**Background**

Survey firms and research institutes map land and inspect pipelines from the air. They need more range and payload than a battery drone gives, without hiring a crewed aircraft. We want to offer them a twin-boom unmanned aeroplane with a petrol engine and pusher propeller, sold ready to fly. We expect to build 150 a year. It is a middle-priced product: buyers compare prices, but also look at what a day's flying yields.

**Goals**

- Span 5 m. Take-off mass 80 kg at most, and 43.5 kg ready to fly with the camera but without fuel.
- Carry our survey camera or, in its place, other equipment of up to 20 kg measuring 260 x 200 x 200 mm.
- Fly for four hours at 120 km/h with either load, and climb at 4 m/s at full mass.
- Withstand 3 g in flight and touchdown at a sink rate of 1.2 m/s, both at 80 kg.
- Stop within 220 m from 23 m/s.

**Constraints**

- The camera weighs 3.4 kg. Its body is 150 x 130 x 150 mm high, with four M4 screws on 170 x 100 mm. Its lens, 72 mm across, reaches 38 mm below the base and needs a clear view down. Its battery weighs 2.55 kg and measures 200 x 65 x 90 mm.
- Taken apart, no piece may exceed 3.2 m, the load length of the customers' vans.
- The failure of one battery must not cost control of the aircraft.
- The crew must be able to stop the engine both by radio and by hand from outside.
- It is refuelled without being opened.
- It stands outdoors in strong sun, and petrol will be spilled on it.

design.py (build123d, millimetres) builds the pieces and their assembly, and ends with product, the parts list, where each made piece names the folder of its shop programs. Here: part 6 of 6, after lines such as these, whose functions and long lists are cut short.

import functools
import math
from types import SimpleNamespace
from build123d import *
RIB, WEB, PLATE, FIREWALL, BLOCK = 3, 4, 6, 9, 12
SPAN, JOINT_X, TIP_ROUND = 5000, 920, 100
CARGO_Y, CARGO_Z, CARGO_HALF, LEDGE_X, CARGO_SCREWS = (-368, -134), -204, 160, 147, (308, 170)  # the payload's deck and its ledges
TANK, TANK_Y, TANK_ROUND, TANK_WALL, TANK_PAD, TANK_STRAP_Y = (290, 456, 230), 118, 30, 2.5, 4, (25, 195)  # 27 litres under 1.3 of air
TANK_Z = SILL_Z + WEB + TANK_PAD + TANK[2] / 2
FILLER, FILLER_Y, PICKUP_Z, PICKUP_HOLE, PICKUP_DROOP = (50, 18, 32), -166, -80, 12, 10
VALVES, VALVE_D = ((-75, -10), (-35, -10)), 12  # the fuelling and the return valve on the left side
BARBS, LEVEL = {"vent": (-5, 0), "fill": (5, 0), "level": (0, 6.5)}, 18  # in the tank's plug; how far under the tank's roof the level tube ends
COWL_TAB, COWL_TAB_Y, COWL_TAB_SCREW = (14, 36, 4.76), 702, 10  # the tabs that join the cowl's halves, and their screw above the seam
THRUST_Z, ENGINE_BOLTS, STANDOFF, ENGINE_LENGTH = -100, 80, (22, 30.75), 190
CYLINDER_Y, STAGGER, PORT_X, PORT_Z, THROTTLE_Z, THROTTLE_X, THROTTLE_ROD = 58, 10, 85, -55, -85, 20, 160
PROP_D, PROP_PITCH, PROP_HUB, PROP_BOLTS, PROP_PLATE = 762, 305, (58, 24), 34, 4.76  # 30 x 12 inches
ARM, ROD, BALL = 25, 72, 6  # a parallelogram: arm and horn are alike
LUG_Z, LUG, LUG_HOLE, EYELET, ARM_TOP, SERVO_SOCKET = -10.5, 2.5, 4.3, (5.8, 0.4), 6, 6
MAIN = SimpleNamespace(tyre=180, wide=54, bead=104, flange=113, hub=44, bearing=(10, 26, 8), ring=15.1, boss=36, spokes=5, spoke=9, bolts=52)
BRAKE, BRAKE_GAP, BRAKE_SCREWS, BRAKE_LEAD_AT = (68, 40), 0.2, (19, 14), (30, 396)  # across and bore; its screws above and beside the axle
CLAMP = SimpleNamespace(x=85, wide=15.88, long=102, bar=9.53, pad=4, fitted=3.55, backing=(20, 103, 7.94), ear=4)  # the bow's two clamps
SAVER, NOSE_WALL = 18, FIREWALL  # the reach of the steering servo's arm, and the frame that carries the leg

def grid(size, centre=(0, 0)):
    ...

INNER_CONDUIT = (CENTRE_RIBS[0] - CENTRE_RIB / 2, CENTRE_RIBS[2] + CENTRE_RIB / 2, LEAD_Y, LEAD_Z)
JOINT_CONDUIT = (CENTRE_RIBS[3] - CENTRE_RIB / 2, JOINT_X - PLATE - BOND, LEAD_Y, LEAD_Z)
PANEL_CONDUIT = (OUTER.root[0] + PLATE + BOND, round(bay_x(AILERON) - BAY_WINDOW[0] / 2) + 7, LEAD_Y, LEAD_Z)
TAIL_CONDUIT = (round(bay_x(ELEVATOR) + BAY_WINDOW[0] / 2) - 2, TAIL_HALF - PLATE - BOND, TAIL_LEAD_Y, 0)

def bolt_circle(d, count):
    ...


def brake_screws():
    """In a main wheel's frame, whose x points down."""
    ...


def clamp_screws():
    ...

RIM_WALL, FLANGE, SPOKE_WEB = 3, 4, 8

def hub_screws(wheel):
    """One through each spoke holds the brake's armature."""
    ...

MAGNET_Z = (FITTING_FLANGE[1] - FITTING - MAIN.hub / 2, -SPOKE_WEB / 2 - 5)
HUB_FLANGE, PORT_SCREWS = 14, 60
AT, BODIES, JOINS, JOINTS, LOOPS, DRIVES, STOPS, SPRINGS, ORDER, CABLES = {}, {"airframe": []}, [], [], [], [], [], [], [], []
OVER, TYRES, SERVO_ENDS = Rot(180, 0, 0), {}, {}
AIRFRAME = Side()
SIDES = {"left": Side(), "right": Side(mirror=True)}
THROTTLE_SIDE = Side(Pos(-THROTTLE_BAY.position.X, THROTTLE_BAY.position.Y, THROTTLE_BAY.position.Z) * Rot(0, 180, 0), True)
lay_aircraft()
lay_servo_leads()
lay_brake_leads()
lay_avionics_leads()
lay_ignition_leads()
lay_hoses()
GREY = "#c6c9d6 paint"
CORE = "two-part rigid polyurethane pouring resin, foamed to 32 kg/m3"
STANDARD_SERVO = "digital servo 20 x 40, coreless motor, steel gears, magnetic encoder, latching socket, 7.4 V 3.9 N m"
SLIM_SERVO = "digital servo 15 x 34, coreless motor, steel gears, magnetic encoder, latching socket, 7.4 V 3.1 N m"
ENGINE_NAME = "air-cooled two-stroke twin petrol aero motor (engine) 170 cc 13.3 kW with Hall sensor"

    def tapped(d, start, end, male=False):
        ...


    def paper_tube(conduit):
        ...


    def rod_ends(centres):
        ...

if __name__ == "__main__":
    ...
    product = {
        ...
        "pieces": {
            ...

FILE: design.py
            "Outer nose strip": {"folder": "outer_nose_strip", "material": "spruce", "finish": "spruce"},
            "Tail nose strip": {"folder": "tail_nose_strip", "material": "spruce", "finish": "spruce"},
            "Bearer": {"folder": "bearer", "material": "spruce", "finish": "spruce"},
            "Aileron horn": {"folder": "aileron_horn", "material": "phenolic laminate", "finish": "black plastic"},
            "Elevator horn": {"folder": "elevator_horn", "material": "phenolic laminate", "finish": "black plastic"},
            "Rudder horn": {"folder": "rudder_horn", "material": "phenolic laminate", "finish": "black plastic"},
            "Standard servo cover": {"folder": "standard_servo_cover", "material": "PA12", "finish": "white plastic"},
            "Slim servo cover": {"folder": "slim_servo_cover", "material": "PA12", "finish": "white plastic"},
            "Left aileron liner": {"folder": "left_aileron_liner", "material": "PA12", "finish": "white plastic"},
            "Right aileron liner": {"folder": "right_aileron_liner", "material": "PA12", "finish": "white plastic"},
            "Left elevator liner": {"folder": "left_elevator_liner", "material": "PA12", "finish": "white plastic"},
            "Right elevator liner": {"folder": "right_elevator_liner", "material": "PA12", "finish": "white plastic"},
            "Front hardpoint": {"folder": "front_hardpoint", "material": "aluminium 6061-T6", "finish": "aluminium"},
            "Rear hardpoint": {"folder": "rear_hardpoint", "material": "aluminium 6061-T6", "finish": "aluminium"},
            "Lock tongue": {"folder": "lock_tongue", "material": "aluminium 6061-T6", "finish": "aluminium"},
            "Hatch hook": {"folder": "hatch_hook", "material": "aluminium 6061-T6", "finish": "aluminium"},
            "Latch bush": {"folder": "latch_bush", "material": "aluminium 6061-T6", "finish": "aluminium"},
            "Gear saddle": {"folder": "gear_saddle", "material": "aluminium 6061-T6", "finish": "aluminium"},
            "Gear clamp bar": {"folder": "gear_clamp_bar", "material": "aluminium 7075-T6", "finish": "aluminium"},
            "Gear backing plate": {"folder": "gear_backing_plate", "material": "aluminium 6061-T6", "finish": "aluminium", "threads": [tapped(6, (x, y, -CLAMP.backing[2] / 2), (x, y, CLAMP.backing[2] / 2)) for x, y in clamp_screws()]},
            "Gear pad": {"folder": "gear_pad", "material": "rubber CR", "finish": "black rubber"},
            "Engine standoff": {"folder": "engine_standoff", "material": "aluminium 6061-T6", "finish": "aluminium"},
            "Propeller plate": {"folder": "propeller_plate", "material": "aluminium 6061-T6", "finish": "aluminium"},
            "Main hub": {"folder": "main_hub", "material": "aluminium 6061-T6", "finish": "aluminium"},
            "Nose hub": {"folder": "nose_hub", "material": "aluminium 6061-T6", "finish": "aluminium"},
            "Main bearing spacer": {"folder": "main_bearing_spacer", "material": "aluminium 6061-T6", "finish": "aluminium"},
            "Nose bearing spacer": {"folder": "nose_bearing_spacer", "material": "aluminium 6061-T6", "finish": "aluminium"},
            "Fork spacer": {"folder": "fork_spacer", "material": "aluminium 6061-T6", "finish": "aluminium"},
            "Strut seat": {"folder": "strut_seat", "material": "aluminium 6061-T6", "finish": "aluminium"},
            "Strut collar": {"folder": "strut_collar", "material": "aluminium 6061-T6", "finish": "aluminium"},
            "Steering arm": {"folder": "steering_arm", "material": "aluminium 6061-T6", "finish": "aluminium"},
            "Foot block": {"folder": "foot_block", "material": "aluminium 6061-T6", "finish": "aluminium"},
            "Latch plate": {"folder": "latch_plate", "material": "aluminium 6061-T6", "finish": "black anodised aluminium"},
            "Axle fitting": {"folder": "axle_fitting", "material": "aluminium 6061-T6", "finish": "red anodised aluminium"},
            "Latch tongue": {"folder": "latch_tongue", "material": "aluminium 5052-H32", "finish": "aluminium"},
            "Upper baffle": {"folder": "upper_baffle", "material": "aluminium 5052-H32", "finish": GREY},
            "Lower baffle": {"folder": "lower_baffle", "material": "aluminium 5052-H32", "finish": GREY},
            "Cowl tab": {"folder": "cowl_tab", "material": "aluminium 6061-T6", "finish": "aluminium", "threads": [tapped(3, (0, COWL_TAB_SCREW, COWL_TAB[2] / 2), (0, COWL_TAB_SCREW, -COWL_TAB[2] / 2))]},
            "Nose fork": {"folder": "nose_fork", "material": "stainless steel 304", "finish": "stainless steel"},
            "Gear bow": {"folder": "gear_bow", "material": "aluminium 7075-T6", "finish": "#8d95a8 paint"},
            "Nose strut": {"folder": "nose_strut", "material": "aluminium 7075-T6", "finish": "aluminium"},
            "Main axle": {"folder": "main_axle", "material": "alloy steel 42CrMo4", "finish": "zinc steel"},
            "Nose axle": {"folder": "nose_axle", "material": "alloy steel 42CrMo4", "finish": "zinc steel"},
            "Strut bush": {"folder": "strut_bush", "material": "phosphor bronze", "finish": "bronze"},
            "Strut spring": {"folder": "strut_spring", "material": "spring steel", "finish": "steel"},
            "Tank": {"folder": "tank", "material": "HDPE", "finish": "white plastic"},
            "Tank pad": {"folder": "tank_pad", "material": "foam", "finish": "black foam"},
            "Power board": {"folder": "power_board", "material": "FR4", "finish": "green"},
            "Centre spar cap": {"bought": "pultruded carbon strip 20 x 3 x 1840", "finish": "black plastic", "grams": 170, "material": "carbon fibre"},
            "Outer spar cap": {"bought": "pultruded carbon strip 20 x 3 x 1414", "finish": "black plastic", "grams": 131, "material": "carbon fibre"},
            "Upper shear sheet": {"bought": "carbon sheet 0.5, laid at 45 degrees, 260 x 251", "finish": "black plastic", "grams": 51, "material": "carbon fibre", "flexible": True},
            "Lower shear sheet": {"bought": "carbon sheet 0.5, laid at 45 degrees, 260 x 251", "finish": "black plastic", "grams": 51, "material": "carbon fibre", "flexible": True},
            "Left centre core": {"bought": CORE, "finish": "#d9c98f plastic", "grams": 520, "material": "rigid polyurethane"},
            "Right centre core": {"bought": CORE, "finish": "#d9c98f plastic", "grams": 520, "material": "rigid polyurethane"},
            "Left panel core": {"bought": CORE, "finish": "#d9c98f plastic", "grams": 810, "material": "rigid polyurethane"},
            "Right panel core": {"bought": CORE, "finish": "#d9c98f plastic", "grams": 810, "material": "rigid polyurethane"},
            "Tailplane core": {"bought": CORE, "finish": "#d9c98f plastic", "grams": 470, "material": "rigid polyurethane"},
            "Boom seam tape": {"bought": "glass seam tape 20 x 870", "finish": "white plastic", "grams": 7, "material": "glass fibre", "flexible": True},
            "Nose seam tape": {"bought": "glass seam tape 40 x 235", "finish": "white plastic", "grams": 4, "material": "glass fibre", "flexible": True},
            "Keel seam tape": {"bought": "glass seam tape 40 x 1145", "finish": "white plastic", "grams": 18, "material": "glass fibre", "flexible": True},
            "Deck seam tape": {"bought": "glass seam tape 40 x 130", "finish": "white plastic", "grams": 2, "material": "glass fibre", "flexible": True},
            "Front sleeve": {"bought": "carbon sleeve tube 38 x 35.15 x 517", "finish": "black plastic", "grams": 128, "material": "carbon fibre"},
            "Front joiner": {"bought": "carbon tube 35 x 31 x 1029", "finish": "dark grey plastic", "grams": 331, "material": "carbon fibre"},
            "Rear sleeve": {"bought": "carbon sleeve tube 22 x 20.3 x 262", "finish": "black plastic", "grams": 23, "material": "carbon fibre"},
            "Rear joiner": {"bought": "carbon tube 20 x 18 x 519", "finish": "dark grey plastic", "grams": 48, "material": "carbon fibre"},
            "Boom tube": {"bought": "carbon tube 44 x 42 x 1795", "finish": "black plastic", "grams": 375, "material": "carbon fibre"},
            "Tail spar": {"bought": "carbon tube 20 x 18 x 1338", "finish": "black plastic", "grams": 124, "material": "carbon fibre"},
            "Inner conduit": paper_tube(INNER_CONDUIT),
            "Joint conduit": paper_tube(JOINT_CONDUIT),
            "Pitot conduit": paper_tube(JOINT_CONDUIT),
            "Panel conduit": paper_tube(PANEL_CONDUIT),
            "Tail conduit": paper_tube(TAIL_CONDUIT),
            "Hinge fixed half": {"bought": "pinned hinge point 5 x 40", "finish": "white plastic", "grams": 0.6, "material": "PA6"},
            "Hinge moving half": {"bought": "pinned hinge point 5 x 40", "finish": "white plastic", "grams": 0.5, "material": "PA6"},
            "Standard servo": {"bought": STANDARD_SERVO, "finish": "black plastic", "grams": 70},
            "Standard servo output": {"bought": STANDARD_SERVO, "finish": "steel", "grams": 3, "threads": [tapped(3, (0, 0, 4), (0, 0, -3))]},
            "Slim servo": {"bought": SLIM_SERVO, "finish": "black plastic", "grams": 45},
            "Slim servo output": {"bought": SLIM_SERVO, "finish": "steel", "grams": 3, "threads": [tapped(3, (0, 0, 4), (0, 0, -3))]},
            "Servo eyelet": {"bought": "flanged servo eyelet 4.2 x 2.3", "finish": "brass", "grams": 0.3, "material": "brass"},
            "Servo arm": {"bought": "aluminium servo arm 25T, 25 mm", "finish": "gold anodised aluminium", "grams": 2.5, "threads": [tapped(3, (ARM, 0, ARM_TOP), (ARM, 0, 2))]},
            "Steering servo arm": {"bought": "aluminium servo saver 25T, 18 mm arm, gives at 4 N m", "finish": "red anodised aluminium", "grams": 9, "threads": [tapped(3, (SAVER, 0, ARM_TOP), (SAVER, 0, 2))]},
            "Ball link": {"bought": "ball link M3", "finish": "black plastic", "grams": 0.6, "material": "PA6-GF30", "threads": [tapped(3, (18, 0, 0), (7, 0, 0))]},
            "Link ball": {"bought": "ball link M3", "finish": "brass", "grams": 0.7},
            "Rod end": {"bought": "steel rod end M3 with a bronze seat", "finish": "steel", "grams": 3, "material": "steel", "threads": [tapped(3, (18, 0, 0), (7, 0, 0))]},
            "Rod end ball": {"bought": "steel rod end M3 with a bronze seat", "finish": "steel", "grams": 0.7},
            "Pushrod": {"bought": "turnbuckle rod M3 x 54", "finish": "stainless steel", "grams": 3.2, "threads": rod_ends(ROD)},
            "Throttle rod": {"bought": "turnbuckle rod M3 x 142", "finish": "stainless steel", "grams": 8, "threads": rod_ends(THROTTLE_ROD)},
            "Engine": {"bought": ENGINE_NAME, "finish": "aluminium", "grams": 2750, "threads": [tapped(6, (x, y, 0), (x, y, 13)) for x, y in grid((ENGINE_BOLTS, ENGINE_BOLTS))]
                       + [tapped(5, (side * PORT_X + x, -PORT_Z, CYLINDER_Y + side * STAGGER), (side * PORT_X + x, -PORT_Z - 13, CYLINDER_Y + side * STAGGER)) for side in (-1, 1) for x in (-PORT_SCREWS / 2, PORT_SCREWS / 2)]},
            "Crankshaft": {"bought": ENGINE_NAME, "finish": "steel", "grams": 600, "threads": [tapped(5, (x, y, ENGINE_LENGTH), (x, y, ENGINE_LENGTH - HUB_FLANGE + 0.5)) for x, y in bolt_circle(PROP_BOLTS, 6)]},
            "Throttle lever": {"bought": ENGINE_NAME, "finish": "steel", "grams": 10, "threads": [tapped(3, (ARM, 0, ARM_TOP), (ARM, 0, 2))]},
            "Muffler": {"bought": "aluminium muffler with gasket and down pipe for a 170 cc twin", "finish": "aluminium", "grams": 205},
            "Propeller": {"bought": "two-blade wooden pusher propeller 30 x 12", "finish": "beech", "grams": 340, "material": "beech"},
            "Ignition module": {"bought": "twin CDI ignition module 6 to 8.4 V 1 A", "finish": "aluminium", "grams": 190},
            "Engine isolator": {"bought": "NBR isolator bush 22 x 10 x 5, 90 Shore A", "finish": "black rubber", "grams": 2, "material": "rubber NBR"},
            "Remote ignition switch": {"bought": "optically isolated remote ignition switch 8.4 V 5 A", "finish": "red plastic", "grams": 15},
            "Brake controller": {"bought": "controller for two electromagnetic brakes, pulse input, 7.4 V 4 A", "finish": "blue plastic", "grams": 15},
            "Ignition switch": {"bought": "locking toggle switch 28 V 5 A", "finish": "black plastic", "grams": 6, "threads": [{"male": True, "d": 6, "pitch": 0.75, "from": (0, 0, 8), "to": (0, 0, 0)}]},
            "Switch nut": {"bought": "ISO4035 M6x0.75"},
            "Fuel filter": {"bought": "inline petrol filter with clip", "finish": "clear", "grams": 12},
            "Grommet": {"bought": "silicone sleeve grommet 8 x 12 x 9", "finish": "black rubber", "grams": 1.2, "material": "silicone"},
            "Filler cap": {"bought": "petrol tank expanding plug 32 with NBR seal, vent barb, level tube and dip tube", "finish": "red anodised aluminium", "grams": 49},
            "Filler seal": {"bought": "petrol tank expanding plug 32 with NBR seal, vent barb, level tube and dip tube", "finish": "black rubber", "grams": 6, "material": "rubber NBR"},
            "Fuelling valve": {"bought": "self-sealing petrol fuelling valve M12 x 1 with FKM seals", "finish": "aluminium", "grams": 9, "threads": [{"male": True, "d": VALVE_D, "pitch": 1, "from": (0, 0, -11), "to": (0, 0, 0)}]},
            "Valve nut": {"bought": "ISO4035 M12x1"},
            "Vent valve": {"bought": "petrol tank vent valve with drop pipe, lets in at 2 mbar and out at 50, FKM seals", "finish": "aluminium", "grams": 9},
            "Fuel pickup": {"bought": "petrol pickup with felt filter and NBR grommet", "finish": "brass", "grams": 24},
            "Pickup grommet": {"bought": "petrol pickup with felt filter and NBR grommet", "finish": "black rubber", "grams": 1.5, "material": "rubber NBR"},
            "Access plug": {"bought": "TPE blanking plug 14", "finish": "#c6c9d6 plastic", "grams": 0.5, "material": "TPE"},
            "Tank strap": {"bought": "hook-and-loop webbing strap 20 x 1100", "finish": "black fabric", "grams": 22, "material": "fabric", "flexible": True},
            "Flight battery strap": {"bought": "hook-and-loop webbing strap 20 x 350", "finish": "black fabric", "grams": 7, "material": "fabric", "flexible": True},
            "Flight battery": {"bought": "lithium battery 7.4 V 22 Ah with protection and thermistor", "finish": "blue plastic", "grams": 850},
            "Camera battery strap": {"bought": "hook-and-loop webbing strap 20 x 400", "finish": "black fabric", "grams": 8, "material": "fabric", "flexible": True},
            "Camera battery": {"bought": "lithium battery 22.2 V 22 Ah with protection and thermistor", "finish": "dark grey plastic", "grams": 2550},
            "Ignition battery strap": {"bought": "hook-and-loop webbing strap 20 x 250", "finish": "black fabric", "grams": 5, "material": "fabric", "flexible": True},
            "Ignition battery": {"bought": "lithium battery 7.4 V 9.6 Ah with protection and thermistor", "finish": "blue plastic", "grams": 300},
            "Flight fuse": {"bought": "mini blade fuse 30 A in a holder with two anti-spark XT60 sockets", "finish": "yellow plastic", "grams": 9},
            "Small fuse": {"bought": "mini blade fuse 5 A in a holder with two sockets", "finish": "orange plastic", "grams": 9},
            "Camera fuse": {"bought": "mini blade fuse 5 A in a holder with two keyed 24 V sockets", "finish": "black plastic", "grams": 9},
            "Power module": {"bought": "power module 60 A with current sensor and buck-boost supply, 4 to 16 V in, 5.2 V 3 A out", "finish": "black plastic", "grams": 24},
            "Survey camera": {"bought": "aerial survey camera 24 V 30 W", "finish": "dark grey paint", "grams": 3400},
            "Flight controller": {"bought": "flight controller with inertial unit, barometer, compass and airspeed sensor, 5 V 3 W", "finish": "orange plastic", "grams": 85},
            "Radio receiver": {"bought": "radio control receiver 2.4 GHz 5 V", "finish": "black plastic", "grams": 18},
            "Telemetry radio": {"bought": "telemetry radio 5 V 1 W", "finish": "black plastic", "grams": 25},
            "Satellite receiver": {"bought": "satellite receiver with antenna 5 V", "finish": "black plastic", "grams": 48},
            "Placard": {"bought": "engraved plastic placard 100 x 30 x 0.8 with the least load on the deck: 12 kg, or 7 kg with the camera battery in", "finish": "yellow plastic", "grams": 3},
            "Pitot probe": {"bought": "pitot probe with flange", "finish": "aluminium", "grams": 12},
            "Hose coupling": {"bought": "push-in hose coupling 4 mm", "finish": "white plastic", "grams": 3},
            "Harness connector": {"bought": "latching 9-pole connector pair, 5 A a pin", "finish": "black plastic", "grams": 9},
            "Right wing connector": {"bought": "latching 12-pole connector pair, 5 A a pin", "finish": "green plastic", "grams": 11},
            "Joint socket": {"bought": "keyed 3-pole panel socket 5 A", "finish": "green plastic", "grams": 4},
            "Joint plug": {"bought": "keyed 3-pole panel plug 5 A", "finish": "green plastic", "grams": 4},
            "Board spacer": {"bought": "nylon spacer 6 x 3.2 x 8", "finish": "white plastic", "grams": 0.15, "material": "PA6"},
            "Main tyre": {"bought": "foam-filled rubber tyre 180 x 54", "finish": "black rubber", "grams": 330, "material": "rubber"},
            "Brake magnet": {"bought": "magnet of an electromagnetic wheel brake 68, 7.4 V 11 W, 5 N m", "finish": "red anodised aluminium", "grams": 200,
                             "threads": [tapped(4, (x, y, MAGNET_Z[0]), (x, y, MAGNET_Z[0] + 12)) for x, y in brake_screws()]},
            "Brake armature": {"bought": "armature disc 68 with its flat spring", "finish": "steel", "grams": 75, "threads": [tapped(3, (x, y, -SPOKE_WEB / 2), (x, y, MAGNET_Z[1] + BRAKE_GAP)) for x, y in hub_screws(MAIN)]},
            "Main bearing inner ring": {"bought": "BEARING 6000 2RS", "finish": "steel", "grams": 6},
            "Main bearing outer ring": {"bought": "BEARING 6000 2RS", "finish": "steel", "grams": 13},
            "Nose tyre": {"bought": "foam-filled rubber tyre 144 x 38", "finish": "black rubber", "grams": 170, "material": "rubber"},
            "Nose bearing inner ring": {"bought": "BEARING 608 2RS", "finish": "steel", "grams": 4},
            "Nose bearing outer ring": {"bought": "BEARING 608 2RS", "finish": "steel", "grams": 8},
            "Blind nut M8": {"bought": "pronged tee nut M8 x 9", "finish": "zinc steel", "grams": 6, "threads": [tapped(8, (0, 0, 1.2), (0, 0, -9))]},
            "Camera nut": {"bought": "pronged tee nut M4 x 3.8", "finish": "zinc steel", "grams": 1.3, "threads": [tapped(4, (0, 0, 1.2), (0, 0, -3.8))]},
            "Latch nut": {"bought": "CLINCH M5"},
            "Baffle nut": {"bought": "CLINCH M3"},
            "Insert": {"bought": "INSERT M3x6"},

            "Tail nut": {"bought": "pronged tee nut M5 x 6", "finish": "zinc steel", "grams": 2, "threads": [tapped(5, (0, 0, 1.2), (0, 0, -6))]},
            "Deck nut": {"bought": "pronged tee nut M5 x 6", "finish": "zinc steel", "grams": 2, "threads": [tapped(5, (0, 0, 1.2), (0, 0, -6))]},
            "Servo screw": {"bought": "TAPPING 2.2x9.5"},
            "Tray screw": {"bought": "TAPPING 2.9x13"},
            "Board screw": {"bought": "TAPPING 2.9x25"},
            "Cover screw with nylon patch": {"bought": "ISO7380 M3x8"},
            "Camera screw with thread lock": {"bought": "ISO4762 M4x10"},
            "Horn screw": {"bought": "ISO4762 M3x14"},
            "Arm screw with thread lock": {"bought": "ISO4762 M3x8"},
            "Link screw with thread lock": {"bought": "ISO4762 M3x12"},
            "Gear screw with nylon patch": {"bought": "ISO4762 M6x65"},
            "Wing screw with nylon patch": {"bought": "ISO4762 M8x20"},
            "Boom screw with nylon patch": {"bought": "ISO4762 M6x25"},
            "Engine screw with thread lock": {"bought": "ISO4762 M6x60"},
            "Tail screw with nylon patch": {"bought": "ISO4762 M5x70"},
            "Lock screw with nylon patch": {"bought": "ISO7380 M5x16"},
            "Deck screw with nylon patch": {"bought": "ISO7380 M5x16"},
            "Latch screw with nylon patch": {"bought": "ISO7380 M5x30"},
            "Foot screw": {"bought": "ISO7380 M5x35"},
            "Seat screw with thread lock": {"bought": "ISO4762 M5x20"},
            "Muffler screw with thread lock": {"bought": "ISO4762 M5x16"},
            "Propeller screw with thread lock": {"bought": "ISO4762 M5x40"},
            "Fork screw with thread lock": {"bought": "ISO7380 M5x16"},
            "Hub screw with thread lock": {"bought": "ISO4762 M3x12"},
            "Brake screw with thread lock": {"bought": "ISO4762 M4x30"},
            "Horn nut": {"bought": "ISO10511 M3"},
            "Foot nut": {"bought": "ISO7040 M5"},
            "Nose axle nut": {"bought": "ISO7040 M6"},
            "Main axle nut": {"bought": "ISO7040 M8"},
            "Washer M5": {"bought": "ISO7089 M5"},
            "Washer M6": {"bought": "ISO7089 M6"},
            "Washer M8": {"bought": "ISO7089 M8"},
            "Large washer M6": {"bought": "large washer ISO 7094, 6.6 x 22 x 2", "finish": "zinc steel", "grams": 5.4},
            "Large washer M8": {"bought": "large washer ISO 7093, 8.4 x 24 x 2", "finish": "zinc steel", "grams": 6.2},
            "Cross pin": {"bought": "ISO2338 5x30"},
        },
        "bodies": BODIES,
        # A servo arm's "press" is the 25-tooth spline of the output under its centre screw
        # A tee nut's "press" is its prongs in the plywood; isolators, grommets and tank seals are pushed in by hand and held by their flanges and lips
        # A strap's "tie" is its hook-and-loop closure; the "glue" under avionics, fuses, ignition and connectors is foam tape that can be peeled off
        # Screws that pass an ASA skin are locked by a dry nylon patch, as liquid thread lock cracks it; the muffler screws take a high-temperature grade.
        "joins": JOINS,
        "joints": JOINTS,
        "stops": STOPS,
        "loops": LOOPS,
        "springs": SPRINGS,
        "drives": DRIVES,
        # The deck takes the whole 20 kg in place of the camera and its battery (centre of gravity at 24 % of the mean chord), or 8 kg beside them (23 %).
        # The camera's battery comes out only once the deck is loaded, and goes back before it is unloaded; without both, the aircraft sits back on its skids.
        "tools": [{"on": "Payload deck-1", "at": AIRFRAME.at(0, sum(CARGO_Y) / 2, CARGO_Z + PLATE), "payload_kg": 20}],
        "rolls": {"along": [0, -1, 0], "wheels": [list(pair) for pair in TYRES.items()]},
        # Servo rail: two 7.4 V 22 Ah packs, each through its 30 A fuse, its power module, an XT60 plug and an ideal diode on the power board; either pack bears all.
        #   6 A running, 6 hours; 31 A at peak, with eight servos stalled (3.5 A each; driver and encoder are in the servo) and both brakes on. Each branch has a slow 5 A fuse on the board.
        #   J3 (10 poles), J4 (12 poles): 9-core looms to the left and right wing connectors, which differ too, and from there to aileron, elevator and rudder servo.
        #   J5 (3 poles): steering servo. J6 (4 poles): throttle servo. J7 (small, 1 A fuse): remote ignition switch. No plug fits another socket.
        # 5 V rail: each power module gives the flight controller 5.2 V 3 A from its own pack, ahead of the servo rail, and that pack's voltage and current. Ten pulse outputs go to J8.
        #   The flight controller feeds and reads the radio receiver, the telemetry radio and the satellite receiver, fires the camera and reads the pitot hose; it takes the static pressure inside the pod
        # Ignition rail: its own 7.4 V 9.6 Ah pack, 1 A, through a 5 A fuse, the outside switch and the remote switch in series to the module; either stops the engine.
        #   The module reads the Hall sensor and feeds the two spark plugs.
        # Camera rail: its own 22.2 V 22 Ah pack, 1.5 A, through a 5 A fuse whose keyed sockets take no 7.4 V plug.
        # The flight and camera rails are switched by plugging in their packs, under the nose hatch.
        # Fuel: outside valve, dip tube, tank, pickup, filter, carburettor. While the tank is filled, air and then fuel go back to the can by the level tube and the return valve.
        #   The vent valve passes only air, 45 mm under the belly and far from both scoops. Each hose end has a spring clip on its barb
        # Leads and hoses are tied to the frames that they pass, and end in latching plugs
        "cables": CABLES,
        # Lock tongues, joint plugs and hatch hooks go in wet at their step, and their epoxy cures with the joint closed on trial
        "order": ORDER,
        "show": [
            {"move": {"left aileron": 20, "right aileron": -20, "left elevator": -20, "right elevator": -20, "left rudder": 25, "right rudder": -25, "nose steering": 30, "throttle": -37, "propeller": 360}, "seconds": 1.2},
            {"move": {"left aileron": -20, "right aileron": 20, "left elevator": 20, "right elevator": 20, "left rudder": -25, "right rudder": 25, "nose steering": -30, "propeller": 1080}, "seconds": 1.6},
            {"move": {"left aileron": 0, "right aileron": 0, "left elevator": 0, "right elevator": 0, "left rudder": 0, "right rudder": 0, "nose steering": 0, "throttle": 37, "propeller": 1980}, "seconds": 1},
            {"move": {"roll": 1500, "left elevator": -15, "right elevator": -15, "propeller": 5400}, "seconds": 2.4},
        ],
        "spec": {"size": [SPAN, None, None], "grams": 43500, "volts": 7.4,
                 "flows": [{"of": "petrol", "bar": 0.05, "bore": 2.5, "in": AIRFRAME.at(BARBS["fill"][0], TANK_Y + FILLER_Y, TANK_Z + TANK[2] / 2 + FILLER[1] + 17),
                            "out": AIRFRAME.at(0, TANK_Y + TANK[1] / 2 + 12, TANK_Z + PICKUP_Z)}]},
    }
